Visit to a plant rental firm, hand-over to engineering

They rent out 12 to 20 t excavators with tiltrotators and want a gripper cassette: a hydraulic gripper that stays on the tiltrotator's lower quick coupler while a bucket or other tool is in use. Hirers set kerbs, lay pipes, pull posts and move boulders. They are rarely trained, they pry with the gripper, and they return it muddy for a jet wash. We plan 400 a year.

What it must do:
- Lift 900 kg, pointing down or held level.
- Take loads from a 40 mm pole to 700 mm across.
- Grip with at least 12 kN at the tips where they meet, and 6 kN fully open.
- Shut from fully open within 3 s.
- Keep its grip if a hose bursts, yet survive being pried open.

Limits: 800 mm wide when shut, 240 mm high, 140 kg.

The host gives one oil circuit, 210 bar and 30 l/min, on two hoses with G 1/4 swivel nuts. There is no electric supply. Pressure parts are tested at 1.5 times working pressure.

The coupler is fixed:
- Its upright front face has four M16 threads, an upper pair 210 mm apart and a lower pair 143 mm apart, 55 mm below. Each has a counterbore for a 24 mm locating sleeve, 20 mm deep, and is tapped to 40 mm from the face.
- On each side, two M12 threads open downward in a flat 7 mm below the upper pair. They lie 202 mm from the middle, 380 and 406 mm behind the front face.
- Tool brackets 341.5 mm wide must pass freely behind that face.

Their depot wants to change a damaged gripping member or its actuator while the rest stays on the coupler. Greasing is all the care it gets on site.

**Design reasoning**

**Round the coupler**

The tool bracket needs its 341.5 mm and the height is capped at 240 mm, so nothing can sit above or below the coupler. I make a flat U: a crossmember bolted to the coupler's front face, and an arm back along each side. I measure x rearward from the claw pivots and heights from the middle plane.

The load cases are 900 kg hanging off the claws, 900 kg held level, full grip, and prying. Held level, the load acts about 460 mm ahead of the bolted face: 8.8 kN × 0.46 m = 4.05 kN m. Tilting about the lower edge, that puts about 19 kN on each upper M16, far below the preload of a class 10.9 bolt. Sleeves round the bolts take the shear.

**Where the force comes from**

One cylinder across the front, pushing both claws, is the simple idea. Each claw needs 153 mm of stroke, so it would need 306 mm. With some 260 mm of dead length it would be 873 mm long when extended, wider than the product may be. A cylinder in each arm fits and lets one claw stop on an uneven load while the other goes on.

The lever is 95 mm and the tips are 537 mm from the pivot. If the rod pulled to close, a 70 bore with a 40 rod would give 54 kN, hence 5.2 kN at the open tips: too little. So the cylinder lies outboard of the pivot and pushes. Then 21 N/mm² × 3,848 mm² = 81 kN. Its arm about the pivot is 52 mm open, 94 mm where the tips meet and 59 mm shut. That gives 7.8 kN open and 14 kN at the meeting point. A 63 bore would give 11.5 kN there and miss. The rod is in no danger of buckling: π²EI/L² over 566 mm is about 810 kN.

To keep the grip after a burst, each cylinder carries a counterbalance valve in its own base, with no hose between valve and piston. It relieves at 250 bar, so prying a claw open loads its cylinder with 96 kN and its tip with 17 kN at most, as long as the piston is off its stop. I size the steel for those figures.

**Claws that cross**

Two plain blades would meet edge to edge and drop a pole. I use a twin claw and a single claw that passes between its blades, so they cross and close round thin things. The three blades also steady a long load. The slot is 44 mm high and the single blade 33 mm, or 37 mm over its raised edge. That leaves 3.5 mm a side for two rough castings.

The single blade is about 67 mm deep where it leaves its root. There 17 kN × 378 mm over 33 × 67² / 6 is about 260 MPa. If one twin blade, 23 × 76 mm, took everything, it would see 290 MPa in bending. Both claws are therefore 42CrMo4, quenched and tempered to 30 HRC. At 400 a year I sand cast them, with 1.5° draft and cores for the lever's fork and the slot. In the shut claw the rod lies between the fork's ears, so the cored faces are 45 mm apart, 2.5 mm off the chrome on each side.

Each claw turns on a 40 mm pin held in both decks of the crossmember. Two flanged bronze bushes share up to about 109 kN with the tip loaded, which is some 46 MPa. A lip seal in each flange keeps the jet wash out. The cylinder's eyes see over 100 MPa, too much for bronze, so they get case-hardened steel bushes with grease grooves.

**Crossmember and arms**

The crossmember has two decks, two pillars for the main bolts, a middle wall and thrust bosses. As a weldment that is a jig full of plates that warp before boring. As one sand casting in normalised steel it needs only milling, boring and tapping.

The arms are long and flat, so laser-cut plate suits them: two 6 mm plates 100 mm apart. Their difficulty is the neck beside the crossmember, 60 mm wide. Each plate carries up to 48 kN, or 134 MPa in plain tension. With the claw shut, the load line runs 48 mm inboard of the neck's middle. A plate on its own would see another 640 MPa in bending. Structural steel would yield, so the plates are 450 HB wear steel, which also takes blows. A welded strap leads part of the load straight into the joint pad. Hard plate doesn't make a weld last longer, though, so the welds at the neck have yet to be worked out for repeated full grips. Each pad has two M12 screws and a stepped dowel. The dowel is held on both sides of the deck, by the pad and by a tongue of the plate.

Turned bosses carry the rear pins. Brackets on the upper bosses bolt up to the coupler's side flats. A folded 4 mm cover with three screws closes each arm.

**Getting oil past the claws**

The host's hoses end at a block on the inner side of the twin claw's arm, where a spanner reaches. From there oil must cross the crossmember to both arms. Over the moving lever there is 14 mm between the rod pin's head and the plate. A hose of 11.5 mm would leave little over 1 mm a side; an 8 mm steel pipe leaves about 3. So six bent pipes are brazed into one drilled manifold. Only the last stretch to each swinging cylinder is hose, behind the covers.

The cylinder barrel is S355 tube, 70 bore and 80 outside. At the 315 bar test its bore sees 31.5 × (40² + 35²) / (40² − 35²) = 237 MPa. It is honed after welding, since the weld would distort a finished bore.

**Assembly and service**

The sleeves and main bolts go into the crossmember first. The welded arms slide on to it and are dowelled and screwed. The manifold goes in from the front with its pipes. Each claw then goes in from the front with its cylinder, followed by the pivot pin, rear pin, hoses and cover. For a repair the same unit comes out the same way: cover, two hoses and two pins. The arms and pipes stay on the coupler. Each side has three grease nipples; the rod eye's is reached with the claw half shut.

**Check against the brief**

- Lift 900 kg: not met where a load hangs by friction alone, otherwise to be tested. Held level, half the load bends the single blade sideways: 4.4 kN × 228 mm over 67 × 33² / 6 is about 83 MPa, so friction is the limit here and not strength. A 700 mm load that hangs by friction alone gets about 9.8 kN from each side, so it needs a coefficient of 0.45. Wet steel pipe won't give that. Pointing down, such loads must be gripped below their middle. Held level, an upright post hangs by friction in any case, and at the tips it needs 0.31. So the crossmember needs an eye with a chain that carries all 900 kg round any such load. Its place must be worked out: on the front edge it would hold a thin pole off, and above the decks only 30 mm of height is left. That takes a slinger, and its hold on an upright post has to be tested.
- 700 mm across: met, over 820 mm between the tips.
- 40 mm pole: the crossed blades leave under 30 mm by layout; to be tested.
- Tip force: met, 14 kN and 7.8 kN.
- Shut in 3 s: 1.18 l at 30 l/min takes 2.4 s, but to be tested. The supply pipe's 5 mm bore carries that flow at 25 m/s, so pressure loss and heat may slow it. The standing grip is unaffected.
- Burst hose: provided for by the valves; to be tested.
- Mud and jet wash: the pivots are sealed, but the cylinders' eyes have only their grease to keep dirt out; a wash trial must show whether they need seals too.
- Prying: met only in part. With the host's valve centred, the oil that the holding valves let go needs a port relief in the host's circuit; the buyer must be asked for one set below 250 bar. With it, the valves give way until a claw is fully open; then the piston rests on the cylinder's base and nothing limits the force. Nor do they limit prying across the blades, where the single one bends at about 750 N/mm² × 67 × 33² / 6 / 378 mm = 24 kN, well below an excavator's full push. So the crossmember needs stops that catch the open claws before the pistons land, and stops, claws, pivots and main bolts must be worked out for that push outward. Across the blades, pivots and main bolts must outlast the claws, which the depot can change. That may use up the 13 kg left.
- Width: met, 717 mm over the covers, and the shut tips stay inside that. Height: met, 210 mm.
- Mass: I budgeted 115 kg, and adding up the pieces gives about 127 kg. Under 140 kg as drawn, but the stops, the chain with its eye and any stronger parts come on top; to be weighed with them.
- Tool bracket: clear as drawn. With the supply pipes side by side, the nearer one would pass it by only 3.2 mm, and by about 2.3 mm in its bend right behind the coupler's front face, and the twin claw's hub leaves them only about 5 mm to move out. A bracket coming in askew could burst it. So the opening pipe climbs over the closing one once it is past the main bolts, and runs farther out, 10 mm from the bracket. Nearer still are the rear brackets, at about 5 mm, the supply block, at about 6 mm, and the hexagons of its couplings and adapters, at about 7 mm. Pipes, block and rear brackets have still to be tried with a bracket coming in askew.
- Oil and coupler interfaces: met for the G 1/4 hoses and the front face, where the bolts reach 37 mm of the 40 and the sleeves 19 mm of the 20. Nothing needs electricity. The bracket bolts reach 27 mm into the side flats, and the buyer has yet to say how deep those threads are. Pressure test: to be done on each cylinder, on the manifold with its pipes, on the three blocks they end in, and on the four hoses.
- Change of a claw or cylinder on the coupler: possible by layout, but to be tested. On its way out the cylinder passes a fitted tool bracket by little more than 1 mm, and its feed pipe clears a supply pipe by about 4 mm.

One more point stays open. Nothing links the claws, so one that runs far ahead can land on the other's root up to 10° short of shut. The second should then push it back through its relief valve, so that both close; that is to be tested. Cutting the roots back would avoid that, but would weaken them where bending is highest. If the second claw can't do it, they must be cut back all the same and strengthened elsewhere.

I haven't yet drawn the chain eye or the stops, so the model that follows lacks them. Both hold up its release, and so do the sums for prying and for the neck's welds, the trial with the askew bracket, and the buyer's answers on the port relief and the thread depth.

design.py (build123d, millimetres) builds the pieces and their assembly, and ends with product, the parts list, where each made piece names the folder of its shop programs. Its other words: bodies: what moves as one, the first standing still; joins: how the copies of a body hold; joints: a tree, each at 0 in the pose drawn; stops: copies that meet at the end of a range; loops: pins that close a linkage; cables: drawn only; order: each copy with the way it comes from, and how far; show: about six seconds of the product at work; stands: false if it is held, hung or bolted down; mounted: what a wall, door or bench holds; hosted: borne by the machine named in part_of; part_of: the larger machine; carries: the load of its use; yearly: how many are made in a year; spec: the ratings, loads, sizes and flows of such a product; drives: what moves each axis; tools: tool points with their payload. Part 1 of 2:

FILE: design.py
"""For an excavator tiltrotator: a cast crossmember with a twin and a single claw, and two welded arms with a cylinder in each."""
import functools
import math

from build123d import *

# x runs rearward from the claw pivots, y across; heights are from the middle plane, which lies MID above the floor.

# ---- axes
PIVOT_Y = 200
REAR_X, REAR_Y = 491, 270  # the cylinders' rear pins
LEVER, LEVER_ANGLE = 95, 63  # pivot to rod pin, and its angle from +x
RETRACTED, STROKE = 413.5, 153  # pin to pin: from 820 open to crossed blades with under 30 between them
BAR, FLOW = 210, 30  # working pressure, tested at 1.5 times; l/min to both cylinders
ROD_PIN_AT = (LEVER * math.cos(math.radians(LEVER_ANGLE)), LEVER * math.sin(math.radians(LEVER_ANGLE)))
PIN_TO_PIN = math.dist(ROD_PIN_AT, (REAR_X, REAR_Y - PIVOT_Y))
CYLINDER_ANGLE = math.degrees(math.atan2(REAR_Y - PIVOT_Y - ROD_PIN_AT[1], REAR_X - ROD_PIN_AT[0]))

# ---- crossmember
DRAFT = 1.5
EDGE_R = 3
FRONT = [(-104, 0, 120), (-133, 168, 110), (-95, 277, 8)]  # half of the front edge: x, y, corner radius
END_Y, END_R = FRONT[-1][1], 14
BACK_X, CAST_STOCK = 68, 3  # the face that is bolted to the coupler, and what is milled off it
DECK_Z, ROOF_Z = 74, 57.5  # outer and inner face of each deck; the lower one mirrors the upper
RIM_T, RIM_DRAFT, RIM_ROOT_R = 13.5, 4, 6
RIM_TOP = [(168, 105), (220, 91), (285, 81)]  # y, z
MID = RIM_TOP[0][1]
BEVEL_X, BEVEL_Z, BEVEL_Y, BEVEL_RUN_OUT = 59, 63, 160, 192
NOTCH_X, NOTCH_Y = 53, (150, 215)  # in the lower deck's back edge
POCKET_DEPTH, POCKET_DRAFT, POCKET_R = 8, 10, 2.5
POCKETS = [[(48, 10, 11), (48, 95, 8), (-93, 95, 8), (-79, 10, 17)],
           [(47, 110, 6), (30, 144, 28), (-18, 144, 40), (-44, 165, 7), (-100, 135, 12), (-96, 110, 14)],
           [(-53, 180, 7), (-53, 220, 10), (-82, 238, 11), (-101, 190, 90), (-102, 152, 7)]]
RING_D, RING_Z = 70, 79  # raised ring round each cap
CAP_SEAT_D, SEAT_Z = 50, 69
THRUST_D = 63  # bosses inside the decks
PILLAR_X = 15  # front of the two pillars
PILLAR_INNER = [(73, ROOF_Z, 6), (73, 20, 30), (43, -6, 30), (43, -ROOF_Z, 6)]  # y, z, corner radius
PILLAR_OUTER = [(102, -ROOF_Z, 6), (102, -30, 20), (132, 0, 40), (132, ROOF_Z, 6)]
MAIN_BOLTS = [(105, 31), (71.5, -24)]  # y, z
MAIN_HOLE_D, MAIN_SEAT_D, MAIN_SEAT_X = 17.5, 32, 18  # for M16 to ISO 4762
SLEEVE_D, SLEEVE_END_X = 24, 87  # shear sleeves round the main bolts, for counterbores in the coupler
SLEEVE_SEAT, SLEEVE_PRESS = 13, 0.06
WALL_X, WALL_T, WALL_Y = -26, 12, 30  # middle wall, which carries the manifold
LAND_X, LAND_D, LAND_Z = -32, 42, 21  # the manifold's seat on that wall
SHOULDER_L = 90  # each deck's end under the joint pad, whose step is pushed home against it

# ---- pivots
PIVOT_D, PIN_PLAY, PIN_FLOAT = 40, 0.08, 0.3
HEAD_D, HEAD_T, HEAD_FLAT, UNDERCUT = 54, 6, 22, (3, 0.3)  # the pin's head, whose flat keeps it from turning
HEAD_SEAT_D, HEAD_SEAT_R, HEAD_PLAY = 60, 6, 0.2
CAP_D, CAP_T, CAP_PILOT, CAP_HOLE_D = 46, 5.5, 2, 11
CAP_THREAD, CAP_THREAD_DEPTH = 10, 18
HUB_R, HUB_BOSS_D, HUB_Z = 42, 68, (-46, 43)
BUSH_D, BUSH_L, FLANGE_D, FLANGE_T = 50, 35, 62, 7
FLANGE_LEAD = 1.5  # leads the hub in between the thrust bosses
END_FLOAT, BUSH_PRESS = 0.15, 0.08  # each bush is bored larger by its press, which closes it again
THRUST_Z = (HUB_Z[0] - FLANGE_T - END_FLOAT, HUB_Z[1] + FLANGE_T + END_FLOAT)
DIRT_SEAL_D, DIRT_SEAL_T = 50, 4  # pressed flush into each flange, with its lip on the pin
NIPPLE_SEAT_D, NIPPLE_SEAT_DEPTH = 18, 10  # the pivot's grease nipple, sunk in the pin's head
GREASE_WAY_L, GREASE_OUTLET_Z = 58, -8  # up the pin, and out across the load into the room between the bushes

# ---- claws, from their pivot, as they lie on the +y side
PARTING_Z = 5
ROOT_Z = (-47.5, 40)
HEEL = [(-104, 55), (-32, -27), (34, 25), (0, 73)]  # the root's flanks on their way round the hub
TWIN_INNER = [(-538, -41), (-397, 69), (-150, 86)]  # arcs through three points
TWIN_OUTER = [(-85, 132), (-336, 166), (-554, -33)]
TWIN_Z, SLOT_Z = (-40, 50), (-17, 27)
TWIN_TIP_THINNING, TWIN_TAPER_X = 5, -370
STEP_AT, STEP_ANGLE, STEP_RUN = (-95, 125), 26.5, 13  # where the blades step down to the root
SLOT_END = [(-164, 70), (-80, 142)]
SLOT_R = 6
RIB_INNER = [(-535, -40), (-397, 66), (-192, 90)]  # the gripping rib on each blade's outer face
RIB_W, RIB_H = 12, 10
SINGLE_INNER = [(-535, -44), (-394, 73), (-170, 98)]
SINGLE_OUTER = [(-85, 133), (-330, 161), (-543, -39)]
SINGLE_Z = (-11.5, 21.5)
SINGLE_ROOT = [(-77, 110, 60), (-112, 123, 90), (-166, 120, 11)]
BEAD_OUTER = [(-110, 142), (-330, 160), (-505, 28)]  # the raised outer edge of the single blade
BEAD_W, BEAD_H = 11, 2
EAR_R, EAR_Z, EAR_ROOT = 28, (22.5, 35), (-30, 92)  # the lever's fork, whose cored faces stand clear of the shut claw's rod
FORK_FLOOR = [(-80, 131, 0), (1, 74, 20), (31, 32, 20), (44, -29, 0)]  # it is cut back into the hub for the rod of the shut claw
EAR_BOSS_D, FORK_W = 46, 37
EAR_SEAT_D, EAR_SEAT_Z = 46, 32
ROD_PIN_D = 30
ROD_HEAD_D, ROD_HEAD_T, ROD_HEAD_FLAT, ROD_UNDERCUT = 40, 4, 16, (1.6, 0.3)  # the flat lies against the wall of the upper ear's seat, so the pin turns only in its bush

# ---- arms
ARM_Z, PLATE_T = 56, 6
INSIDE_Z = ARM_Z - PLATE_T
ARM_IN_Y, ARM_OUT_Y, ARM_END_X = 225, 339, 542
PLATE = [(74, ARM_IN_Y, 2), (ARM_END_X, ARM_IN_Y, 44), (ARM_END_X, 315, 38), (456, ARM_OUT_Y, 150), (-52, ARM_OUT_Y, 38), (-52, 279, 3), (74, 279, 18)]
TONGUE_W, TONGUE_ROOT_R = 40, 10  # reaches in under the deck and bears the dowel's inner end
STRIP_Y, STRIP_W, TAB_W, TAB_PLAY = 279, 32, 22, 0.2
COVER_X, COVER_Y, COVER_T, COVER_R = (4, 451), 358.5, 4, 5
COVER_LAP, COVER_PLAY = 3, 1  # its flanges slide in between the plates
COVER_SCREW_X, COVER_SCREW_Y, COVER_THREAD, COVER_HOLE_D = (22, 200, 345), 329, 8, 9  # up through the lower plate
COVER_TAB_W, COVER_TAB_Y, NUT_HOLE_D = 26, 319, 10.5  # either flange takes the weld nuts, so one cover serves both arms
COVER_SLOT_X, COVER_SLOT = 437, (5, 30)
PAD_X, PAD_L, PAD_Y, PAD_TOP, PAD_R, PAD_BEVEL = 5.5, 102, (242, 311), 82, 5, 9
PAD_STEP_Y, SEAT_PLAY = 280, 1  # the pad's step on to the crossmember
PAD_PLAY, PAD_LEAD = 0.05, 1.5  # over the seat, for sliding the arm on, and the lead-in
JOINT_Y, JOINT_PITCH, DOWEL_D = 261, 32.5, 20
DOWEL_PRESS = 0.03  # P7 in the crossmember, H7 in the pad
DOWEL_END_D, DOWEL_PLAY = 16, 0.02  # the end in the plate's tongue; the shoulder stops on it
PAD_THREAD, PAD_HOLE_D, PAD_SEAT_D, PAD_SEAT_Z = 12, 13.5, 22, 78
STRAP_Y, STRAP_T = 282, 18
STRAP_BEVEL = 14  # under its front end, filled by the butt weld to the pad
STRAP = [(STRAP_BEVEL, 0), (160, 0), (160, 5), (109, 16), (0, 16), (0, STRAP_BEVEL)]
REAR_PIN_D = 35
BOSS_D, BOSS_NECK_D, BOSS_TOP, BOSS_PLAY = 64, 58, 53, 0.3  # sunk in the plate to leave room for its weld
BOSS_SEAT_D, BOSS_SEAT_Z = 50, 50.5  # the circlip needs 47 to pass over the pin
LOCK_THREAD, LOCK_L, LOCK_Z, LOCK_ANGLE = 8, 12, 32, 60  # the set screw that keeps the rear pin from turning
BRACKET_Z, BRACKET_T, BRACKET_R, BRACKET_HOLE_D = 16, 8, 36, 37
BRACKET_EAR = [(-25, -25, 0), (-57, -62, 8), (-57, -94, 3), (-1, -94, 3), (-1, -68, 10), (31, -18, 0)]  # from the rear pin
BRACKET_BOLTS = [(-43, -68), (-17, -68)]
CLIP_T, CLIP_SLOT, CLIP_EDGE = 1.5, 1.6, 3  # DIN 471
REAR_CLIP_Z, ROD_CLIP_Z = BOSS_SEAT_Z + PIN_FLOAT, EAR_SEAT_Z + 0.1  # end play between welded bosses, and between milled seats
CLIPS = {30: (28.6, 5, 3.5, 2), 35: (33, 5.6, 3.9, 2.5)}  # DIN 471: groove, lug, back, plier hole

# ---- cylinders, from the rear pin; x rearward, y outward
BORE, BARREL_D, ROD_D = 70, 80, 40  # bore and rod
SEAM_X, BASE_BACK_X, GLAND_X = -103, -46, -357
WELD_BEVEL = 4
EYE_R, EYE_W, EYE_BUSH_D = 33, 30, 43
EYE_PRESS = 0.05  # each eye's bush is ground larger by its press, which closes it again
GLAND_L, GLAND_HEAD, GLAND_THREAD, GLAND_THREAD_L = 55, 8, 74, 18  # M74 x 1.5
GLAND_NOSE_D, GLAND_NOSE_L, GLAND_PLAY = 62, 10, 0.08
GLAND_GROOVE, BACK_UP_T = (35, 6.1, 64.4), 1.4  # from the face, width, diameter
WIPER_GROOVE, CUP_GROOVE = (2.5, 4, 48), (13, 8, 50)
WRENCH_R, WRENCH_D, WRENCH_DEPTH = 31, 6, 6  # holes for a pin wrench
BARREL_L = SEAM_X - GLAND_X - GLAND_HEAD
PISTON_L, PISTON_D, NECK_D, ROD_PLAY = 40, 69.4, 25, 0.08
PISTON_GROOVES = [(5, 5.6, 65), (16.8, 6.4, 54.5), (29.4, 5.6, 65)]  # guide ring, seal, guide ring
SEAL_SQUEEZE = 1  # on each diameter of the rod and piston seals
NECK_GROOVE, SHOULDER_R = (12, 2.7, 21.9), 0.8
BASE_FACE_X = GLAND_X + GLAND_L + STROKE + PISTON_L  # the piston stops here
NUT_H, NUT_AF, RECESS_D, RECESS_X = 21.5, 36, 50, BASE_FACE_X + 29
ROD_EYE_R, ROD_EYE_W, ROD_EYE_L, ROD_EYE_NECK, ROD_BUSH_D = 27, 36, 54, 38, 38
ROD_THREAD, ROD_THREAD_L, NUT_THREAD_L, FINE_PITCH = 24, 27, 24, 1.5  # M24 x 1.5
RELIEF_L, RELIEF_DEPTH = 2.5, 1.2  # behind each fine thread
EYE_THREAD_L, EYE_DRILL_DEPTH = 29.5, 32
ROD_L = BASE_FACE_X - PISTON_L + RETRACTED - ROD_EYE_L
LUG_Y, LUG_Z, LUG_R = 78, 40, 10  # the valve's lug on the base
LUG_FLAT_X, LUG_FLAT_Y = -60, 76.5  # milled on the lug's front part, which swings toward the cover
BASE_STOCK, EYE_NECK_W, SPIGOT_D, VALVE_SEAT_D = 2.5, 26, BORE - 0.1, 36
VALVE_AT = (62, -22)  # y, z
VALVE_THREAD, VALVE_THREAD_L, VALVE_AF, VALVE_HEAD = 20, 12, 24, 24  # M20 x 1.5
CAVITY = [(18.5, 22), (17, 36), (15, 45), (12, 53.5)]  # diameter, depth
CAVITY_LEADS = [(22.4, 0), (18.2, CAVITY[0][1]), (16.7, CAVITY[1][1])]  # cones that take the O-ring under the head and lead the seals into both lands
LEAD_ANGLE = 60
PILOT_X, INLET_X, LOAD_X, LOAD_Z = -64, -78, -95.5, -19  # drillings to the valve's three ports
CROSS_X = -67  # from the pilot's drilling across to the pipe
PORT_Z = {"close": -3, "open": 28}  # far enough apart for a spanner
PORT_D, PORT_PITCH, PORT_DRILL, PORT_L, PORT_DEPTH = 13.16, 1.337, 11.8, 12.5, 17  # G 1/4, ISO 1179
OILWAY_D = 6
PLUG_THREAD, PLUG_PITCH, PLUG_L, PLUG_TAP_DEPTH, PLUG_DRILL_DEPTH = 8, 1, 8, 9.5, 11.1  # M8 x 1, DIN 906, flush in each cross drilling
PIPE_D, PIPE_WALL, PIPE_R, PIPE_BEND, SOCKET_D = 10, 1.5, 25, 45, 10.1
PIPE_FRONT, PIPE_REAR, PIPE_BEND_X = (-43, 29), (-54, -2), -140
PIPE_LUG_X, PIPE_LUG_BACK_X, PIPE_LUG_Y, PIPE_LUG_W, PIPE_SOCKET_X = -79, -60, -66, 22, -73
NIPPLE_D, NIPPLE_THREAD_L, NIPPLE_DRILL = 6, 7.5, 5  # M6, DIN 71412
NECK_Y, REAR_NIPPLE_X, REAR_NIPPLE_DEPTH = EYE_R - 2, -16, 21  # on the side of the eye's neck
ROD_NIPPLE_WAY = Vector(0, 1)  # outward: with the claw half shut it stands free, ahead of the cover
PORT_BOSS_X, PORT_BOSS_D, PORT_BOSS_H, PORT_BOSS_SOCKET = GLAND_X + GLAND_L - GLAND_NOSE_L / 2, 18, 19, 4  # its foot is hollowed to the barrel
PIPE_HEIGHT = math.hypot(*PIPE_FRONT) - BARREL_D / 2

# ---- oil lines: both tees in one block, steel pipes past the claws, and short hoses behind the covers
MANIFOLD_L, MANIFOLD_Y, MANIFOLD_Z = 30, 22, (-12, 56)
GALLERY_X, GALLERY_Z = {"close": -52.5, "open": -41.5}, 49
MANIFOLD_SCREW_Y, MANIFOLD_THREAD, MANIFOLD_HOLE_D = 13, 8, 9
LINE_D, LINE_WALL, LINE_R, LINE_SOCKET_D, LINE_SOCKET_L = 8, 1.5, 16, 8.1, 8
# y where a pipe turns toward the gap between pillar and hub; x, y, z where it turns outward over the lever
LINE_WAYS = {"close": (118.5, (52, 175, 44)), "open": (112, (63, 168.5, 44))}
# for each line and side: x, y, z where its pipe turns down; x where it turns rearward, into the straight end that its coupling's nut runs back on (DIN 3859-2)
LINE_DROPS = {("close", 1): ((39, 344, 43), 25), ("open", 1): ((60, 328, 44), 32), ("close", -1): ((44, 341, 43), 44), ("open", -1): ((58, 330, 43), 40)}
BLOCK_T, PORT_SEAT_D, PORT_SEAT_DEPTH = 25, 23, 0.5
HOSE_BLOCK_X, HOSE_BLOCK_Y, HOSE_BLOCK_FOOT = 105, (318, 353), 15  # it stands between an arm's plates as their stay
HOSE_BLOCK_RELIEF = [(325, 10, 10), (HOSE_BLOCK_Y[0], 24, 10)]  # y, z, corner radius: the barrel passes here on its way in
HOSE_PORTS = [(341, -2), (330, -32)]  # y, z
SUPPLY_X, SUPPLY_Y, SUPPLY_Z = 278, 189, {"close": -46, "open": -16}  # in the open, between the coupler and the twin claw's arm
SUPPLY_BLOCK = [(177, -58, 3), (203, -58, 3), (211, -INSIDE_Z, 6), (237, -INSIDE_Z, 0), (237, -44, 0), (201, -36, 6), (201, -4, 10), (177, -4, 10)]  # y, z
SUPPLY_WAYS = {"close": (76, (61, SUPPLY_Y)), "open": (71, (58, 185))}  # y where a pipe turns toward the gap between pillar and hub; x, y where it turns rearward
SUPPLY_CLIMB = [(0, 112.5, SUPPLY_Z["close"]), (15, 127.5, -35)]  # past the main bolts the opening pipe climbs over the closing one, to keep clear of the tool bracket
SUPPLY_RISE_X = (195, 225)  # the opening pipe rises to its port
ADAPTER_SEAT, COUPLING_SEAT, COUPLING_L, HOSE_END_L, HOSE_D, HOSE_SLACK = 9, 15, 29, 44, 11.5, 18

UP, DOWN = (Align.CENTER, Align.CENTER, Align.MIN), (Align.CENTER, Align.CENTER, Align.MAX)


# ---- sketches and features that several pieces share
def outline(corners, plane=Plane.XY):
    """A polygon whose corners (u, v, radius) are rounded."""
    wire = Wire.make_polygon([c[:2] for c in corners])
    face = Face(wire)
    for u, v, *radius in corners:
        if radius and radius[0]:
            face = face.fillet_2d(radius[0], [face.vertices().sort_by_distance((u, v, 0))[0]])
    return plane * (face if face.normal_at().Z > 0 else -face)


def both_sides(half):
    """A half outline that starts on the middle line, and its mirror image."""
    return half + [(u, -v, *rest) for u, v, *rest in half[::-1] if v]


def sided(points, side):
    return [(u, side * v, *rest) for u, v, *rest in points]


def section(points):
    """Half the section of a turned piece, as (diameter, z, corner radius)."""
    return outline([(d / 2, *rest) for d, *rest in points], Plane.XZ)


def drilled(d, depth, mouth, way, point=140):
    """The room that a drill leaves, with its point."""
    cone = d / 2 / math.tan(math.radians(point / 2))
    room = Solid.revolve(section([(0, 0), (d, 0), (d, depth), (0, depth + (cone if point < 180 else 0))]), 360, Axis.Z)
    return Plane(origin=mouth, z_dir=way) * room


def nipple_seat(mouth, way, depth):
    """The thread of a grease nipple, and the drilling that it feeds."""
    return [drilled(NIPPLE_D, NIPPLE_THREAD_L, mouth, way, 180), drilled(NIPPLE_DRILL, depth, mouth, way, 118)]


def groove(start, width, floor, rim):
    """The corners of a square groove in a turned section."""
    return [(rim, start), (floor, start), (floor, start + width), (rim, start + width)]


def drafted(plan, rise, angle=DRAFT):
    """A flat plan drawn up or down by rise; its walls lean in by angle."""
    level = Plane(origin=plan.center(), z_dir=(0, 0, rise))
    with BuildPart() as prism:
        extrude(plan, abs(rise), dir=level.z_dir)
        draft([f for f in prism.faces() if abs(f.normal_at().Z) < 0.5], level, angle)
    return prism.part


def brink(part, steep=0.5):
    """The edges where a part's upper and lower faces end."""
    flats = [e for f in part.faces() if abs(f.normal_at().Z) > steep for e in f.edges()]
    return ShapeList(e for e in flats if sum(e.is_same(k) for k in flats) == 1)


def inside_corners(part):
    """The sharp edges where two faces meet in a hollow."""
    borders = [(face, set(face.edges())) for face in part.faces()]

    def hollow(edge):
        normals = [face.normal_at(edge @ 0.5) for face, edges in borders if edge in edges]
        return len(normals) == 2 and normals[0].get_angle(normals[1]) > 30 and part.is_inside(edge @ 0.5 + (normals[0] - normals[1]).normalized() * 0.2)
    return [edge for edge in part.edges() if edge.length > 3 and hollow(edge)]


def cast_prism(plan, z0, z1, edge=EDGE_R):
    """A plan drawn up and down from the claws' parting, with draft and rounded edges."""
    with BuildPart() as prism:
        for z in (z0, z1):
            add(drafted(Pos(0, 0, PARTING_Z) * plan, z - PARTING_Z))
        if edge:
            fillet(brink(prism.part), edge)
    return prism.part


# ---- crossmember
@functools.cache
def pocket_tool(number, side):
    with BuildPart() as tool:
        add(drafted(outline(sided(POCKETS[number], side), Plane.XY.offset(DECK_Z)), -POCKET_DEPTH, POCKET_DRAFT))
        fillet(tool.faces().sort_by(Axis.Z)[0].edges(), POCKET_R)
    return tool.part


@functools.cache
def deck_top():
    """A deck as cast, from the roof up: rim, pockets, rings and the bevel along the back."""
    back = BACK_X + CAST_STOCK
    with BuildPart() as tray:
        behind = [(x + RIM_T, y, r) for x, y, r in FRONT[:-1]]
        (x0, y0, _), (x1, y1, _) = FRONT[-2:]
        behind += [(x1 + RIM_T + (x1 - x0) / 2, y1 + (y1 - y0) / 2, 0), (2 * BACK_X, y1 + (y1 - y0) / 2, 0)]
        add(drafted(outline(both_sides(behind), Plane.XY.offset(DECK_Z)), MID - DECK_Z + 5, -RIM_DRAFT))
        fillet(tray.faces().sort_by(Axis.Z)[0].edges(), RIM_ROOT_R)
    with BuildPart() as deck:
        add(drafted(outline(both_sides(FRONT + [(back, END_Y, END_R)]), Plane.XY.offset(ROOF_Z)), MID - ROOF_Z + 2))
        crest = [(y, z, 60) for y, z in RIM_TOP[:-1]] + [(*RIM_TOP[-1], 0), (RIM_TOP[-1][0], 0, 0)]
        extrude(outline(crest + [(-y, z, r) for y, z, r in crest[::-1]], Plane.YZ), 200, both=True, mode=Mode.INTERSECT)
        fillet(brink(deck.part).filter_by(lambda e: e.center().Z > DECK_Z), EDGE_R)
        add(tray.part, mode=Mode.SUBTRACT)
        for side in (1, -1):
            for number in range(len(POCKETS)):
                add(pocket_tool(number, side), mode=Mode.SUBTRACT)
        with Locations((0, PIVOT_Y, DECK_Z), (0, -PIVOT_Y, DECK_Z)):
            Cone(RING_D / 2 + 1, RING_D / 2, RING_Z - DECK_Z, align=UP)
        rings = [e for e in deck.edges().filter_by(GeomType.CIRCLE) if abs(e.radius - RING_D / 2) < 1.1 and e.is_closed]
        fillet(rings, 2)
        top = deck.faces().filter_by(Plane.XY).filter_by(lambda f: abs(f.center().Z - DECK_Z) < 0.01).sort_by(SortBy.AREA)[-1]
        fillet([e for w in top.inner_wires() if len(w.edges()) > 2 for e in w.edges()], POCKET_R)
        slope = (DECK_Z - BEVEL_Z) / (BACK_X - BEVEL_X)
        wedges = []
        for y, x in ((-BEVEL_RUN_OUT, back + 1), (-BEVEL_Y, BEVEL_X), (BEVEL_Y, BEVEL_X), (BEVEL_RUN_OUT, back + 1)):
            wedges.append(outline([(x - 1 / slope, DECK_Z + 1), (x + 20, DECK_Z - 20 * slope), (x + 20, DECK_Z + 1)], Plane.XZ.offset(-y)))
        loft(wedges, ruled=True, mode=Mode.SUBTRACT)
        shoulder = [(PAD_X + k * SHOULDER_L / 2, y, 2) for k, y in ((-1, JOINT_Y), (1, JOINT_Y), (1, PAD_STEP_Y + CAST_STOCK), (-1, PAD_STEP_Y + CAST_STOCK))]
        for side in (1, -1):
            add(drafted(outline(sided(shoulder, side), Plane.XY.offset(ROOF_Z)), SEAT_Z + CAST_STOCK - ROOF_Z))
    return deck.part


@functools.cache
def crossmember_decks():
    """Both decks as cast."""
    with BuildPart() as decks:
        add(deck_top())
        add(deck_top().mirror(Plane.XY))
        for side in (1, -1):
            notch = [(NOTCH_X + 20, NOTCH_Y[0] - 2, 0), (NOTCH_X, NOTCH_Y[0], 4), (NOTCH_X, NOTCH_Y[1], 4), (NOTCH_X + 20, NOTCH_Y[1] + 2, 0)]
            extrude(outline(sided(notch, side)), DECK_Z + 1, dir=(0, 0, -1), mode=Mode.SUBTRACT)
    return decks.part


def cast_boss(d, height, foot, way):
    """A round boss with a radius at its root."""
    half = [(0, height, 0), (d / 2, height, 0), (d / 2, 0, EDGE_R), (d / 2 + EDGE_R + 1, 0, 0), (d / 2 + EDGE_R + 1, -1, 0), (0, -1, 0)]
    return Plane(origin=foot, z_dir=way) * Solid.revolve(outline(half, Plane.XZ), 360, Axis.Z)


def web_section(down, up, plane, side=1):
    """A web between the decks, down one flank and up the other, with a foot in each deck for its root radii."""
    foot = lambda u, z, way: [(u + 8 * way, z, 0), (u + 8 * way, 1.02 * z, 0)]
    corners = [*foot(*down[0][:2], -1)[::-1], *down, *foot(*down[-1][:2], -1), *foot(*up[0][:2], 1)[::-1], *up, *foot(*up[-1][:2], 1)]
    return outline([(side * u, z, r) for u, z, r in corners], plane)


@functools.cache
def crossmember_webs(stock):
    """What stands between the decks as cast: two pillars, the middle wall and the thrust bosses."""
    with BuildPart() as webs:
        for side in (1, -1):
            extrude(web_section(PILLAR_INNER, PILLAR_OUTER, Plane.YZ.offset(PILLAR_X), side), BACK_X + stock - PILLAR_X, dir=(1, 0, 0))
        front, back = [(WALL_X, ROOF_Z, 6), (WALL_X, -ROOF_Z, 6)], [(WALL_X + WALL_T, -ROOF_Z, 6), (WALL_X + WALL_T, ROOF_Z, 6)]
        extrude(web_section(front, back, Plane.XZ), WALL_Y, both=True)
        add(cast_boss(LAND_D, WALL_X - LAND_X + stock, (WALL_X, 0, LAND_Z), (-1, 0, 0)))
        for side in (1, -1):
            for z, up in zip(THRUST_Z, (-1, 1)):
                add(cast_boss(THRUST_D, ROOF_Z - abs(z) + stock, (0, side * PIVOT_Y, up * ROOF_Z), (0, 0, -up)))
    return webs.part


def joint_points(side):
    """Screw, dowel and screw of one arm joint."""
    return [(PAD_X + k * JOINT_PITCH, side * JOINT_Y) for k in (-1, 0, 1)]


def head_seat_plan(d, flat):
    """Round, with a flat for that of a pin's head."""
    with BuildSketch(mode=Mode.PRIVATE) as plan:
        Circle(d / 2)
        with Locations((flat + HEAD_PLAY, 0)):
            Rectangle(d, d, align=(Align.MIN, Align.CENTER), mode=Mode.SUBTRACT)
        fillet(plan.vertices().group_by(Axis.X)[-1], HEAD_SEAT_R)
    return plan.face()


def make_crossmember():
    with BuildPart() as part:
        add(crossmember_decks())
        add(crossmember_webs(0))
        extrude(Plane.YZ.offset(BACK_X) * Face.make_rect(3 * END_Y, 3 * MID), 10, mode=Mode.SUBTRACT)
        for side in (1, -1):
            extrude(Plane(origin=(PAD_X, side * PAD_STEP_Y, 0), x_dir=(1, 0, 0), z_dir=(0, side, 0)) * Face.make_rect(PAD_L, 2 * MID), 10, mode=Mode.SUBTRACT)
            x, y = PAD_X - PAD_L / 2 - SEAT_PLAY, PAD_Y[0] - SEAT_PLAY
            seat = sided([(x, y, PAD_R + SEAT_PLAY), (BACK_X + 10, y, 0), (BACK_X + 10, END_Y + 10, 0), (x, END_Y + 10, 0)], side)
            for up in (1, -1):
                extrude(outline(seat, Plane.XY.offset(up * SEAT_Z)), 15, dir=(0, 0, up), mode=Mode.SUBTRACT)
                with Locations(Plane(origin=(0, side * PIVOT_Y, up * SEAT_Z), z_dir=(0, 0, up))):
                    Cone(PIVOT_D / 2, PIVOT_D / 2 + 0.5, 0.5, align=DOWN, mode=Mode.SUBTRACT)
            add(drilled(CAP_SEAT_D, 15, (0, side * PIVOT_Y, SEAT_Z), (0, 0, 1)), mode=Mode.SUBTRACT)
            extrude(Pos(0, side * PIVOT_Y, -SEAT_Z) * head_seat_plan(HEAD_SEAT_D, HEAD_FLAT), 15, dir=(0, 0, -1), mode=Mode.SUBTRACT)
            with Locations((0, side * PIVOT_Y)):
                Hole(PIVOT_D / 2, MID)
            with Locations(joint_points(side)[::2]):
                Hole(PAD_THREAD / 2, MID)
            with Locations(joint_points(side)[1]):
                Hole((DOWEL_D - DOWEL_PRESS) / 2, MID)
            for y, z in MAIN_BOLTS:
                add(drilled(MAIN_HOLE_D, BACK_X, (MAIN_SEAT_X, side * y, z), (1, 0, 0)), mode=Mode.SUBTRACT)
                add(drilled(MAIN_SEAT_D, 10, (MAIN_SEAT_X, side * y, z), (-1, 0, 0)), mode=Mode.SUBTRACT)
                add(drilled(SLEEVE_D, SLEEVE_SEAT, (BACK_X, side * y, z), (-1, 0, 0), 180), mode=Mode.SUBTRACT)
            add(drilled(MANIFOLD_THREAD, 2 * WALL_T, (LAND_X, side * MANIFOLD_SCREW_Y, LAND_Z), (1, 0, 0)), mode=Mode.SUBTRACT)
    return part.part


# ---- claws
def arc_edge(points, side):
    return Edge.make_three_point_arc(*sided(points, side))


def blade_plan(inner, outer, heel, side):
    """Between two arcs, from the rounded tip back to the heel."""
    runs = [[inner[-1], *heel, outer[0]], [outer[-1], inner[0]]]
    lines = [Edge.make_line(a, b) for run in runs for a, b in zip(sided(run, side), sided(run, side)[1:])]
    plan = Face(Wire([arc_edge(inner, side), arc_edge(outer, side), *lines]))
    for corner, radius in ((inner[0], 4.5), (outer[-1], 4.5), (inner[-1], 60), (outer[0], 60), *((c, 12) for c in heel)):
        plan = plan.fillet_2d(radius, [plan.vertices().sort_by_distance(sided([corner], side)[0])[0]])
    return plan if plan.normal_at().Z > 0 else -plan


def band_plan(points, width, side):
    """A strip with round ends along one side of an arc; a positive width lies outside it."""
    arc = arc_edge(points, side)
    middle = [arc.arc_center + (Vector(p) - arc.arc_center) * (1 + width / 2 / arc.radius) for p in sided(points, side)]
    with BuildSketch(mode=Mode.PRIVATE) as band:
        SlotArc(Edge.make_three_point_arc(*middle), abs(width))
    return band.face()


def lever_plan(side):
    """The fork's ears: from the root's outer flank round the rod pin and back to the hub."""
    pin, start = Vector(ROD_PIN_AT), Vector(EAR_ROOT)
    first = math.degrees(math.atan2(start.Y - pin.Y, start.X - pin.X) - math.acos(EAR_R / (pin - start).length))
    last = LEVER_ANGLE - math.degrees(math.acos((HUB_R - 3 - EAR_R) / LEVER))
    on = lambda centre, radius, angle: tuple(centre + Vector(radius, 0).rotate(Axis.Z, angle))[:2]
    nose = [on(pin, EAR_R, a) for a in (first, LEVER_ANGLE, last)]
    run = sided([nose[-1], on(Vector(), HUB_R - 3, last), (-20, 0), EAR_ROOT, nose[0]], side)
    plan = Face(Wire([arc_edge(nose, side), *(Edge.make_line(a, b) for a, b in zip(run, run[1:]))]))
    return plan if plan.normal_at().Z > 0 else -plan


@functools.cache
def hub_and_lever(side, stock):
    with BuildPart() as hub:
        add(cast_prism(Face(Wire.make_circle(HUB_R + 1)), ROOT_Z[0] - 0.5, ROOT_Z[1] + 0.5))
        add(cast_prism(Face(Wire.make_circle(HUB_BOSS_D / 2 + 1)), 0, HUB_Z[1] + stock, edge=0))
        add(cast_prism(lever_plan(side), -EAR_Z[1], EAR_Z[1]))
        fillet(inside_corners(hub.part), 2)
    return hub.part


@functools.cache
def fork_room(side, stock):
    """The room between the fork's ears, which a core forms."""
    with BuildPart() as room:
        corners = [*FORK_FLOOR, (130, FORK_FLOOR[-1][1], 0), (130, 150, 0), (FORK_FLOOR[0][0], 150, 0)]
        extrude(outline(sided(corners, side)), EAR_Z[0], both=True)
        for up in (1, -1):
            add(drilled(EAR_BOSS_D, 10, (ROD_PIN_AT[0], side * ROD_PIN_AT[1], up * (FORK_W / 2 - stock)), (0, 0, up)), mode=Mode.SUBTRACT)
    return room.part


@functools.cache
def twin_blades():
    """The twin claw's root and blades before the slot parts them."""
    across = Vector(1, 0).rotate(Axis.Z, -STEP_ANGLE)
    steps = Plane(origin=sided([STEP_AT], -1)[0], x_dir=across.rotate(Axis.Z, -90), z_dir=-across)
    steps = steps if steps.y_dir.Z > 0 else Plane(origin=steps.origin, x_dir=steps.x_dir, z_dir=across)
    rise = [(-250, ROOT_Z[0], 0), (0, ROOT_Z[0], 12), (1.5 * STEP_RUN, TWIN_Z[0], 12), (250, TWIN_Z[0], 0), (250, TWIN_Z[1], 0), (0, TWIN_Z[1], 7), (-STEP_RUN, ROOT_Z[1], 7), (-250, ROOT_Z[1], 0)]
    tip = TWIN_OUTER[-1][0] - 10
    thin = [(tip, TWIN_Z[0] + TWIN_TIP_THINNING, 0), (TWIN_TAPER_X, TWIN_Z[0], 0), (TWIN_TAPER_X + 50, TWIN_Z[0] - 1.5, 0), (TWIN_TAPER_X + 100, ROOT_Z[0] - 1, 0), (60, ROOT_Z[0] - 1, 0)]
    thin += [(x, 2 * PARTING_Z - z, r) for x, z, r in thin[::-1]]
    with BuildPart() as blades:
        add(cast_prism(blade_plan(TWIN_INNER, TWIN_OUTER, HEEL, -1), ROOT_Z[0] - 2, TWIN_Z[1] + 2, edge=0))
        extrude(outline(rise, steps), 700, both=True, mode=Mode.INTERSECT)
        extrude(outline(thin, Plane.XZ), 300, both=True, mode=Mode.INTERSECT)
        fillet(brink(blades.part), 2.5)
        add(cast_prism(band_plan(RIB_INNER, RIB_W, -1), TWIN_Z[0] - RIB_H, TWIN_Z[1] + RIB_H))
    return blades.part


@functools.cache
def slot_room():
    """The room between the twin blades, which a core forms."""
    (x0, y0), (x1, y1) = SLOT_END
    corners = [(x0, y0), (x1, y1), (x1, 215), (-380, 215), (-590, -10), (-540, -90), (-380, 30), (x0 - 30, 50)]
    with BuildPart() as room:
        extrude(outline(sided(corners, -1), Plane.XY.offset(SLOT_Z[0])), SLOT_Z[1] - SLOT_Z[0])
        fillet(room.edges().filter_by(Plane.XY).filter_by(lambda e: (e.center() - Vector((x0 + x1) / 2, -(y0 + y1) / 2, e.center().Z)).length < 1), SLOT_R)
    return room.part


@functools.cache
def single_blade():
    with BuildPart() as blade:
        add(cast_prism(blade_plan(SINGLE_INNER, SINGLE_OUTER, [(-100, 62), (-50, 104)], 1), *SINGLE_Z, edge=2.5))
        add(cast_prism(band_plan(BEAD_OUTER, -BEAD_W, 1), SINGLE_Z[0] - BEAD_H, SINGLE_Z[1] + BEAD_H, edge=2))
        add(cast_prism(outline([(x, y, 12) for x, y in HEEL] + SINGLE_ROOT), *ROOT_Z))
        fillet(inside_corners(blade.part), EDGE_R)
    return blade.part


def claw_pattern(side, stock):
    """A claw as its pattern forms it, without the cores' rooms."""
    with BuildPart() as claw:
        add(single_blade() if side > 0 else twin_blades())
        add(hub_and_lever(side, stock))
    return claw.part


def claw(side):
    pin = (ROD_PIN_AT[0], side * ROD_PIN_AT[1])
    with BuildPart() as part:
        add(claw_pattern(side, 0))
        add(fork_room(side, 0), mode=Mode.SUBTRACT)
        if side < 0:
            add(slot_room(), mode=Mode.SUBTRACT)
        revolve(section([(0, HUB_Z[0]), (BUSH_D + 2, HUB_Z[0]), (BUSH_D, HUB_Z[0] + 1), (BUSH_D, HUB_Z[1] - 1), (BUSH_D + 2, HUB_Z[1]), (0, HUB_Z[1])]), Axis.Z, mode=Mode.SUBTRACT)
        add(drilled(HUB_BOSS_D, 5, (0, 0, HUB_Z[0]), (0, 0, -1)), mode=Mode.SUBTRACT)
        with Locations(pin):
            Hole(ROD_PIN_D / 2, MID)
        extrude(Pos(*pin, EAR_SEAT_Z) * head_seat_plan(EAR_SEAT_D, ROD_HEAD_FLAT), 5, mode=Mode.SUBTRACT)
        add(drilled(EAR_SEAT_D, 5, (*pin, -EAR_SEAT_Z), (0, 0, -1)), mode=Mode.SUBTRACT)
    return part.part


def make_single_claw():
    return claw(1)


def make_twin_claw():
    return claw(-1)


# ---- pivots and pins
def turned(points):
    with BuildPart() as part:
        revolve(section(points), Axis.Z)
    return part.part


PIN_TOP, PIN_SHOULDER = SEAT_Z - CAP_PILOT, -SEAT_Z - PIN_FLOAT  # the cap is drawn on to the pin's end, so its screw never bends the decks
PIN_FOOT = PIN_SHOULDER - HEAD_T
PIN_NIPPLE_Z = PIN_FOOT + NIPPLE_SEAT_DEPTH
GREASE_GROOVE_W, GREASE_GROOVE_DEPTH, GREASE_HOLE_D = 4, 0.8, 3


def make_pivot_pin():
    d = PIVOT_D - PIN_PLAY
    head = [(0, PIN_FOOT), (HEAD_D - 2, PIN_FOOT), (HEAD_D, PIN_FOOT + 1), (HEAD_D, PIN_SHOULDER)]
    with BuildPart() as pin:
        revolve(section([*head, *groove(PIN_SHOULDER, UNDERCUT[0], d - 2 * UNDERCUT[1], d)[1:], (d, PIN_TOP - 1), (d - 2, PIN_TOP), (0, PIN_TOP)]), Axis.Z)
        split(bisect_by=Plane.YZ.offset(HEAD_FLAT), keep=Keep.BOTTOM)
        add(drilled(CAP_THREAD, CAP_THREAD_DEPTH, (0, 0, PIN_TOP), (0, 0, -1), 180), mode=Mode.SUBTRACT)
        add(drilled(CAP_THREAD - 1.5, CAP_THREAD_DEPTH + 5, (0, 0, PIN_TOP), (0, 0, -1)), mode=Mode.SUBTRACT)
        add(drilled(NIPPLE_SEAT_D, NIPPLE_SEAT_DEPTH, (0, 0, PIN_FOOT), (0, 0, 1), 180), mode=Mode.SUBTRACT)
        add(nipple_seat((0, 0, PIN_NIPPLE_Z), (0, 0, 1), GREASE_WAY_L), mode=Mode.SUBTRACT)
        add(drilled(GREASE_HOLE_D, d / 2, (0, d / 2, GREASE_OUTLET_Z), (0, -1, 0)), mode=Mode.SUBTRACT)
    return pin.part


SLEEVE_L = SLEEVE_END_X - BACK_X + SLEEVE_SEAT
SLEEVE = [(MAIN_HOLE_D, 0), (SLEEVE_D + SLEEVE_PRESS - 1, 0), (SLEEVE_D + SLEEVE_PRESS, 1.5), (SLEEVE_D + SLEEVE_PRESS, SLEEVE_L - 0.5), (SLEEVE_D + SLEEVE_PRESS - 1, SLEEVE_L), (MAIN_HOLE_D, SLEEVE_L)]


def make_shear_sleeve():
    return turned(SLEEVE)


CAP = [(CAP_HOLE_D, -CAP_PILOT), (PIVOT_D - 1.2, -CAP_PILOT), (PIVOT_D - 0.2, 0.5 - CAP_PILOT), (PIVOT_D - 0.2, 0), (CAP_D, 0),
       (CAP_D, CAP_T - 2.5), (CAP_D - 2, CAP_T - 1.5), (CAP_D - 10, CAP_T - 1.5), (CAP_D - 13, CAP_T), (CAP_HOLE_D, CAP_T)]


def make_pivot_cap():
    return turned(CAP)


BUSH_BORE = PIVOT_D + BUSH_PRESS
SEAL_SEAT_Z = FLANGE_T - DIRT_SEAL_T
PIVOT_BUSH = [(BUSH_BORE + 1, -BUSH_L), (BUSH_D + BUSH_PRESS - 1, -BUSH_L), (BUSH_D + BUSH_PRESS, 1.5 - BUSH_L), (BUSH_D + BUSH_PRESS, 0), (FLANGE_D, 0), (FLANGE_D, FLANGE_T - FLANGE_LEAD),
              (FLANGE_D - 2 * FLANGE_LEAD, FLANGE_T), (DIRT_SEAL_D + 1, FLANGE_T), (DIRT_SEAL_D, FLANGE_T - 0.5), (DIRT_SEAL_D, SEAL_SEAT_Z),
              (BUSH_BORE + 1.5, SEAL_SEAT_Z), (BUSH_BORE, -1)]  # the lead-in keeps the pin off the flange, which has no hub behind it


def make_pivot_bush():
    return turned(PIVOT_BUSH + groove(GREASE_GROOVE_W / 2 - BUSH_L / 2, -GREASE_GROOVE_W, BUSH_BORE + 2 * GREASE_GROOVE_DEPTH, BUSH_BORE) + [(BUSH_BORE, 0.5 - BUSH_L)])


def eye_bush(pin, seat, width):
    """Grease runs round its outer groove, through one hole, and round its inner groove to the loaded side."""
    bore, d, end = pin + EYE_PRESS, seat + EYE_PRESS, width / 2
    with BuildPart() as bush:
        revolve(section([(bore, 0.5 - end), (bore + 1, -end), (d - 1, -end), (d, 1.5 - end), *groove(-GREASE_GROOVE_W / 2, GREASE_GROOVE_W, d - 2 * GREASE_GROOVE_DEPTH, d),
                         (d, end - 1.5), (d - 1, end), (bore + 1, end), (bore, end - 0.5), *groove(GREASE_GROOVE_W / 2, -GREASE_GROOVE_W, bore + 2 * GREASE_GROOVE_DEPTH, bore)]), Axis.Z)
        add(drilled(GREASE_HOLE_D, d, (0, 0, 0), (0, 1, 0)), mode=Mode.SUBTRACT)
    return bush.part


def make_rear_bush():
    return eye_bush(REAR_PIN_D, EYE_BUSH_D, EYE_W)


def make_rod_bush():
    return eye_bush(ROD_PIN_D, ROD_BUSH_D, ROD_EYE_W)


def clip_end(size, seat):
    """The end of a pin, with a circlip's groove outside the seat."""
    d, end = size - PIN_PLAY, seat + CLIP_SLOT + CLIP_EDGE
    return [*groove(seat, CLIP_SLOT, CLIPS[size][0], d), (d, end - 0.8), (d - 1.6, end), (0, end)]


def lower_end(points):
    return [(d, -z) for d, z in points[::-1]]


def make_rear_pin():
    end = clip_end(REAR_PIN_D, REAR_CLIP_Z)
    return turned(lower_end(end) + end)


ROD_PIN_TOP = EAR_SEAT_Z + ROD_HEAD_T


def make_rod_pin():
    d, (width, depth) = ROD_PIN_D - PIN_PLAY, ROD_UNDERCUT
    head = [(ROD_HEAD_D, EAR_SEAT_Z), (ROD_HEAD_D, ROD_PIN_TOP - 0.5), (ROD_HEAD_D - 1, ROD_PIN_TOP), (0, ROD_PIN_TOP)]
    with BuildPart() as pin:
        revolve(section([*lower_end(clip_end(ROD_PIN_D, ROD_CLIP_Z)), *groove(EAR_SEAT_Z - width, width, d - 2 * depth, d)[:-1], *head]), Axis.Z)
        split(bisect_by=Plane.YZ.offset(ROD_HEAD_FLAT), keep=Keep.BOTTOM)
    return pin.part


DOWEL = [(0, INSIDE_Z), (DOWEL_END_D - DOWEL_PLAY - 1, INSIDE_Z), (DOWEL_END_D - DOWEL_PLAY, INSIDE_Z + 0.5), (DOWEL_END_D - DOWEL_PLAY, ARM_Z),
         (DOWEL_D - 1, ARM_Z), (DOWEL_D, ROOF_Z), (DOWEL_D, PAD_TOP - 0.5), (DOWEL_D - 1, PAD_TOP), (0, PAD_TOP)]


def make_dowel():
    """In double shear, between the pad and the plate's tongue; a screw jack between an arm's two dowels presses them out."""
    return turned(DOWEL)


# ---- arms
def plate_plan():
    neck_y = PLATE[-1][1]
    with BuildSketch(mode=Mode.PRIVATE) as plan:
        add(outline(PLATE))
        with Locations((PAD_X, JOINT_Y)):
            Circle(TONGUE_W / 2)
            Rectangle(TONGUE_W, TONGUE_W, align=(Align.CENTER, Align.MIN))
            Circle(DOWEL_END_D / 2, mode=Mode.SUBTRACT)
        fillet([v for v in plan.vertices() if abs(v.Y - neck_y) < 0.01 and abs(v.X - PAD_X) < TONGUE_W], TONGUE_ROOT_R)
        with Locations((ARM_END_X, STRIP_Y)):
            Rectangle(2 * PLATE_T, TAB_W + 2 * TAB_PLAY, mode=Mode.SUBTRACT)
        with Locations((REAR_X, REAR_Y)):
            Circle((BOSS_NECK_D + BOSS_PLAY) / 2, mode=Mode.SUBTRACT)
    return plan.face()


def make_arm_plate():
    with BuildPart() as plate:
        extrude(plate_plan(), PLATE_T)
    return plate.part


def make_lower_plate():
    with BuildPart() as plate:
        extrude(plate_plan(), PLATE_T)
        with Locations([(x, COVER_SCREW_Y) for x in COVER_SCREW_X]):
            Hole(COVER_HOLE_D / 2)
    return plate.part


def strip_plan():
    half = [(STRIP_W / 2, INSIDE_Z), (TAB_W / 2, INSIDE_Z), (TAB_W / 2, ARM_Z)]
    return outline(both_sides(half + [(-u, v) for u, v in half[::-1]]))


def make_end_strip():
    with BuildPart() as strip:
        extrude(strip_plan(), PLATE_T)
    return strip.part


def make_strap():
    with BuildPart() as strap:
        extrude(outline(STRAP), STRAP_T)
    return strap.part


COVER_Z, FLANGE_Y = INSIDE_Z - COVER_PLAY / 2, ARM_OUT_Y - COVER_LAP


def cover_tab_plan(x):
    with BuildSketch(mode=Mode.PRIVATE) as plan:
        add(outline([(x + k * COVER_TAB_W / 2, y, r) for k, y, r in ((-1, FLANGE_Y, 0), (-1, COVER_TAB_Y, 6), (1, COVER_TAB_Y, 6), (1, FLANGE_Y, 0))]))
        with Locations((x, COVER_SCREW_Y)):
            Circle(NUT_HOLE_D / 2, mode=Mode.SUBTRACT)
    return plan.face()


def make_cover():
    half = [(FLANGE_Y, COVER_Z - COVER_T, 0), (COVER_Y - COVER_T, COVER_Z - COVER_T, COVER_R)]
    skin = [(FLANGE_Y, COVER_Z, 0), (COVER_Y, COVER_Z, COVER_R + COVER_T)]
    with BuildPart() as cover:
        extrude(outline(both_sides(half) + both_sides(skin)[::-1], Plane.YZ.offset(COVER_X[0])), COVER_X[1] - COVER_X[0])
        for x in COVER_SCREW_X:
            for z in (-COVER_Z, COVER_Z - COVER_T):
                extrude(Pos(0, 0, z) * cover_tab_plan(x), COVER_T)
        with Locations((COVER_SLOT_X, COVER_Y, 0)):
            Box(COVER_SLOT[0], 3 * COVER_T, COVER_SLOT[1], mode=Mode.SUBTRACT)
    return cover.part


def pad_plan():
    return outline([(x, y, PAD_R) for x, y in ((-PAD_L / 2, PAD_Y[0]), (PAD_L / 2, PAD_Y[0]), (PAD_L / 2, PAD_Y[1]), (-PAD_L / 2, PAD_Y[1]))])


PAD_STEP_Z = SEAT_Z + PAD_PLAY


def make_pad():
    with BuildPart() as pad:
        extrude(Pos(0, 0, ARM_Z) * pad_plan(), PAD_TOP - ARM_Z)
        with Locations((0, PAD_STEP_Y, PAD_STEP_Z)):
            Box(2 * PAD_L, PAD_L, PAD_L, align=(Align.CENTER, Align.MAX, Align.MAX), mode=Mode.SUBTRACT)
        extrude(outline([(PAD_Y[1] - PAD_BEVEL, PAD_TOP), (PAD_Y[1], PAD_TOP - PAD_BEVEL), (PAD_Y[1], PAD_TOP)], Plane.YZ), PAD_L, both=True, mode=Mode.SUBTRACT)
        extrude(outline([(PAD_Y[0], PAD_STEP_Z), (PAD_Y[0] + PAD_LEAD, PAD_STEP_Z), (PAD_Y[0], PAD_STEP_Z + PAD_LEAD)], Plane.YZ), PAD_L, both=True, mode=Mode.SUBTRACT)
        with Locations((-JOINT_PITCH, JOINT_Y, PAD_TOP), (JOINT_PITCH, JOINT_Y, PAD_TOP)):
            CounterBoreHole(PAD_HOLE_D / 2, PAD_SEAT_D / 2, PAD_TOP - PAD_SEAT_Z)
        with Locations((0, JOINT_Y, PAD_TOP)):
            CounterSinkHole(DOWEL_D / 2, DOWEL_D / 2 + 0.5, counter_sink_angle=90)
    return pad.part


def boss_section(foot):
    return [(REAR_PIN_D, foot), (BOSS_D - 1, foot), (BOSS_D, foot + 0.5), (BOSS_D, INSIDE_Z), (BOSS_NECK_D, INSIDE_Z), (BOSS_NECK_D, BOSS_TOP - 0.5), (BOSS_NECK_D - 1, BOSS_TOP),
            (BOSS_SEAT_D, BOSS_TOP), (BOSS_SEAT_D, BOSS_SEAT_Z), (REAR_PIN_D + 1, BOSS_SEAT_Z), (REAR_PIN_D, BOSS_SEAT_Z - 0.5)]


def make_upper_boss():
    return turned(boss_section(BRACKET_Z + BRACKET_T))


def make_lower_boss():
    with BuildPart() as boss:
        revolve(section(boss_section(BRACKET_Z)), Axis.Z)
        add(drilled(LOCK_THREAD, BOSS_D / 2, (BOSS_D / 2, 0, LOCK_Z), (-1, 0, 0)), mode=Mode.SUBTRACT)
    return boss.part


def bracket_plan():
    with BuildSketch(mode=Mode.PRIVATE) as plan:
        add(outline(BRACKET_EAR))
        Circle(BRACKET_R)
        Circle(BRACKET_HOLE_D / 2, mode=Mode.SUBTRACT)
        with Locations(BRACKET_BOLTS):
            Circle(PAD_HOLE_D / 2, mode=Mode.SUBTRACT)
    return plan.face()


def make_bracket():
    with BuildPart() as bracket:
        extrude(bracket_plan(), BRACKET_T)
    return bracket.part

# ---- cylinders
def base_section():
    """Across the base: its round body and the valve's lug, which is widest at the parting."""
    half = [(BARREL_D / 4, 20, 0), (VALVE_AT[0] - 14, LUG_Z, LUG_R), (LUG_Y - 1, LUG_Z, LUG_R), (LUG_Y, 0, 0)]
    with BuildSketch(mode=Mode.PRIVATE) as plan:
        Circle(BARREL_D / 2)
        add(outline(both_sides(half)))
        fillet([v for v in plan.vertices() if abs(math.hypot(v.X, v.Y) - BARREL_D / 2) < 0.01 and abs(v.Y) > 1], LUG_R)
    return plan.face()


def both_ways(plan, half):
    """A plan drawn up and down from z = 0, with draft."""
    return drafted(plan, half) + drafted(plan, -half)


def base_casting(stock):
    """The base as cast, without its spigot; stock lies on the eye's cheeks."""
    front, back = SEAM_X - BASE_STOCK - 0.5, BASE_BACK_X + BASE_STOCK
    with BuildPart() as pipe_lug:
        with BuildSketch(Plane.YZ.offset(PIPE_LUG_X - 1)):
            with Locations((PIPE_LUG_Y / 2, 0)):
                SlotOverall(-PIPE_LUG_Y, PIPE_LUG_W)
        extrude(amount=BARREL_D)
        add(both_ways(outline([(PIPE_LUG_X, 0), (PIPE_LUG_X, -BARREL_D), (PIPE_LUG_BACK_X, -BARREL_D), (PIPE_LUG_BACK_X, 0)]), PIPE_LUG_W), mode=Mode.INTERSECT)
    with BuildPart() as base:
        extrude(Plane.YZ.offset(front) * base_section(), back - front)
        add(both_ways(outline(both_sides([(front, 2 * LUG_Y), (back, 2 * LUG_Y)])), LUG_Z + 1), mode=Mode.INTERSECT)
        add(both_ways(outline(both_sides([(back - 5, NECK_Y), (0, NECK_Y)])), EYE_NECK_W / 2))
        fillet([e for e in inside_corners(base.part) if e.center().X > back - 2], 2)
        add(both_ways(Face(Wire.make_circle(EYE_R)), EYE_W / 2 + stock))
        add(pipe_lug.part)
    return base.part


BASE_OILWAYS = [  # mouth, way, depth
    ((SEAM_X, VALVE_AT[0], PORT_Z["close"]), (1, 0, 0), INLET_X - SEAM_X + 2),
    ((SEAM_X, VALVE_AT[0], PORT_Z["open"]), (1, 0, 0), PILOT_X - SEAM_X + 2),
    ((PIPE_LUG_X, *PIPE_REAR), (1, 0, 0), CROSS_X - PIPE_LUG_X + 2),
    ((INLET_X, VALVE_AT[0], -LUG_Z), (0, 0, 1), LUG_Z + 2),
    ((PILOT_X, VALVE_AT[0], LUG_Z), (0, 0, -1), LUG_Z - VALVE_AT[1]),
    ((LOAD_X, LUG_FLAT_Y, LOAD_Z), (0, -1, 0), LUG_FLAT_Y - 8),
    ((CROSS_X, LUG_FLAT_Y, PIPE_REAR[1]), (0, -1, 0), 72),
    ((CROSS_X, PIPE_LUG_Y, PIPE_REAR[1]), (0, 1, 0), 72)]


def port(mouth, way):
    """A G 1/4 port."""
    return [drilled(PORT_D, PORT_L, mouth, way, 180), drilled(PORT_DRILL, PORT_DEPTH, mouth, way)]


def plug_seat(mouth, way):
    """The tapped mouth of a cross drilling."""
    return [drilled(PLUG_THREAD, PLUG_TAP_DEPTH, mouth, way, 180), drilled(PLUG_THREAD - PLUG_PITCH, PLUG_DRILL_DEPTH, mouth, way, 118)]


def make_cylinder_base():
    with BuildPart() as base:
        add(base_casting(0))
        split(bisect_by=Plane.YZ.offset(SEAM_X))
        with Locations((LUG_FLAT_X, LUG_FLAT_Y, 0)):
            Box(LUG_FLAT_X - BASE_FACE_X, LUG_R, 2 * LUG_Z, align=(Align.MAX, Align.MIN, Align.CENTER), mode=Mode.SUBTRACT)
        add(drilled(SPIGOT_D, SEAM_X - BASE_FACE_X, (SEAM_X, 0, 0), (-1, 0, 0), 180))
        chamfer(base.faces().sort_by(Axis.X)[0].edges(), 1)
        add(drilled(RECESS_D, RECESS_X - BASE_FACE_X, (BASE_FACE_X, 0, 0), (1, 0, 0), 180), mode=Mode.SUBTRACT)
        with Locations((0, 0, EYE_W / 2)):
            CounterSinkHole(EYE_BUSH_D / 2, EYE_BUSH_D / 2 + 0.5, counter_sink_angle=90)
        cavity = (BASE_BACK_X, *VALVE_AT), (-1, 0, 0)
        add(drilled(VALVE_SEAT_D, 2 * BASE_STOCK, cavity[0], (1, 0, 0)), mode=Mode.SUBTRACT)
        add(drilled(VALVE_THREAD, VALVE_THREAD_L + 0.5, *cavity, 180), mode=Mode.SUBTRACT)
        for d, depth in CAVITY:
            add(drilled(d, depth, *cavity, 180), mode=Mode.SUBTRACT)
        for d, depth in CAVITY_LEADS:
            add(Plane(origin=cavity[0], z_dir=cavity[1]).offset(depth) * Solid.make_cone(d / 2, 0, d / 2 / math.tan(math.radians(LEAD_ANGLE / 2))), mode=Mode.SUBTRACT)
        for z in PORT_Z.values():
            add(port((SEAM_X, VALVE_AT[0], z), (1, 0, 0)), mode=Mode.SUBTRACT)
        add(drilled(SOCKET_D, PIPE_SOCKET_X - PIPE_LUG_X, (PIPE_LUG_X, *PIPE_REAR), (1, 0, 0), 180), mode=Mode.SUBTRACT)
        for mouth, way, depth in BASE_OILWAYS:
            add(drilled(OILWAY_D, depth, mouth, way, 140 if way[0] else 118), mode=Mode.SUBTRACT)
        for mouth, way, _ in BASE_OILWAYS[3:]:
            add(plug_seat(mouth, way), mode=Mode.SUBTRACT)
        add(nipple_seat((REAR_NIPPLE_X, NECK_Y, 0), (0, -1, 0), REAR_NIPPLE_DEPTH), mode=Mode.SUBTRACT)
    return base.part


def barrel_bore():
    """Thread for the gland, its relief, a lead-in for the seals, and the honed bore."""
    end = GLAND_THREAD_L + 1
    return [(GLAND_THREAD + 0.6, 0), (GLAND_THREAD, 0.3), *groove(end, RELIEF_L, GLAND_THREAD + 0.4, GLAND_THREAD)[:-1], (GLAND_THREAD - FINE_PITCH, end + RELIEF_L), (BORE, end + RELIEF_L + 4), (BORE, BARREL_L)]


def make_barrel():
    mouth = (BARREL_D / 2, 0, PORT_BOSS_X - GLAND_X - GLAND_HEAD)
    with BuildPart() as barrel:
        revolve(section(barrel_bore() + [(BARREL_D - 2 * WELD_BEVEL, BARREL_L), (BARREL_D, BARREL_L - WELD_BEVEL), (BARREL_D, 0)]), Axis.Z)
        add(drilled(OILWAY_D, 8, mouth, (-1, 0, 0)), mode=Mode.SUBTRACT)
    return barrel.part


PORT_BOSS_FOOT = -1.5


def make_port_boss():
    with BuildPart() as boss:
        with Locations((0, 0, PORT_BOSS_FOOT)):
            Cylinder(PORT_BOSS_D / 2, PORT_BOSS_H - PORT_BOSS_FOOT, align=UP)
        chamfer(boss.edges().sort_by(Axis.Z)[-1], 1)
        add(drilled(OILWAY_D, PIPE_HEIGHT + 3 - PORT_BOSS_FOOT, (0, 0, PORT_BOSS_FOOT), (0, 0, 1)), mode=Mode.SUBTRACT)
        add(drilled(BARREL_D, 2 * PORT_BOSS_D, (-PORT_BOSS_D, 0, -BARREL_D / 2), (1, 0, 0), 180), mode=Mode.SUBTRACT)
        add(drilled(SOCKET_D, PORT_BOSS_D, (PORT_BOSS_SOCKET, 0, PIPE_HEIGHT), (1, 0, 0)), mode=Mode.SUBTRACT)
        add(drilled(OILWAY_D - 1, PORT_BOSS_SOCKET, (PORT_BOSS_SOCKET, 0, PIPE_HEIGHT), (-1, 0, 0)), mode=Mode.SUBTRACT)
    return boss.part


def bent_pipe(points, d, wall, radius):
    with BuildPart() as pipe:
        with BuildLine():
            FilletPolyline(*points, radius=radius)
        with BuildSketch(Plane(origin=points[0], z_dir=Vector(points[1]) - Vector(points[0]))):
            Circle(d / 2)
            Circle(d / 2 - wall, mode=Mode.SUBTRACT)
        sweep()
    return pipe.part


PIPE_KNEE_X = PIPE_BEND_X + math.dist(PIPE_FRONT, PIPE_REAR) / math.tan(math.radians(PIPE_BEND))
FEED_PIPE = [(PORT_BOSS_X + PORT_BOSS_SOCKET, *PIPE_FRONT), (PIPE_BEND_X, *PIPE_FRONT), (PIPE_KNEE_X, *PIPE_REAR), (PIPE_SOCKET_X, *PIPE_REAR)]
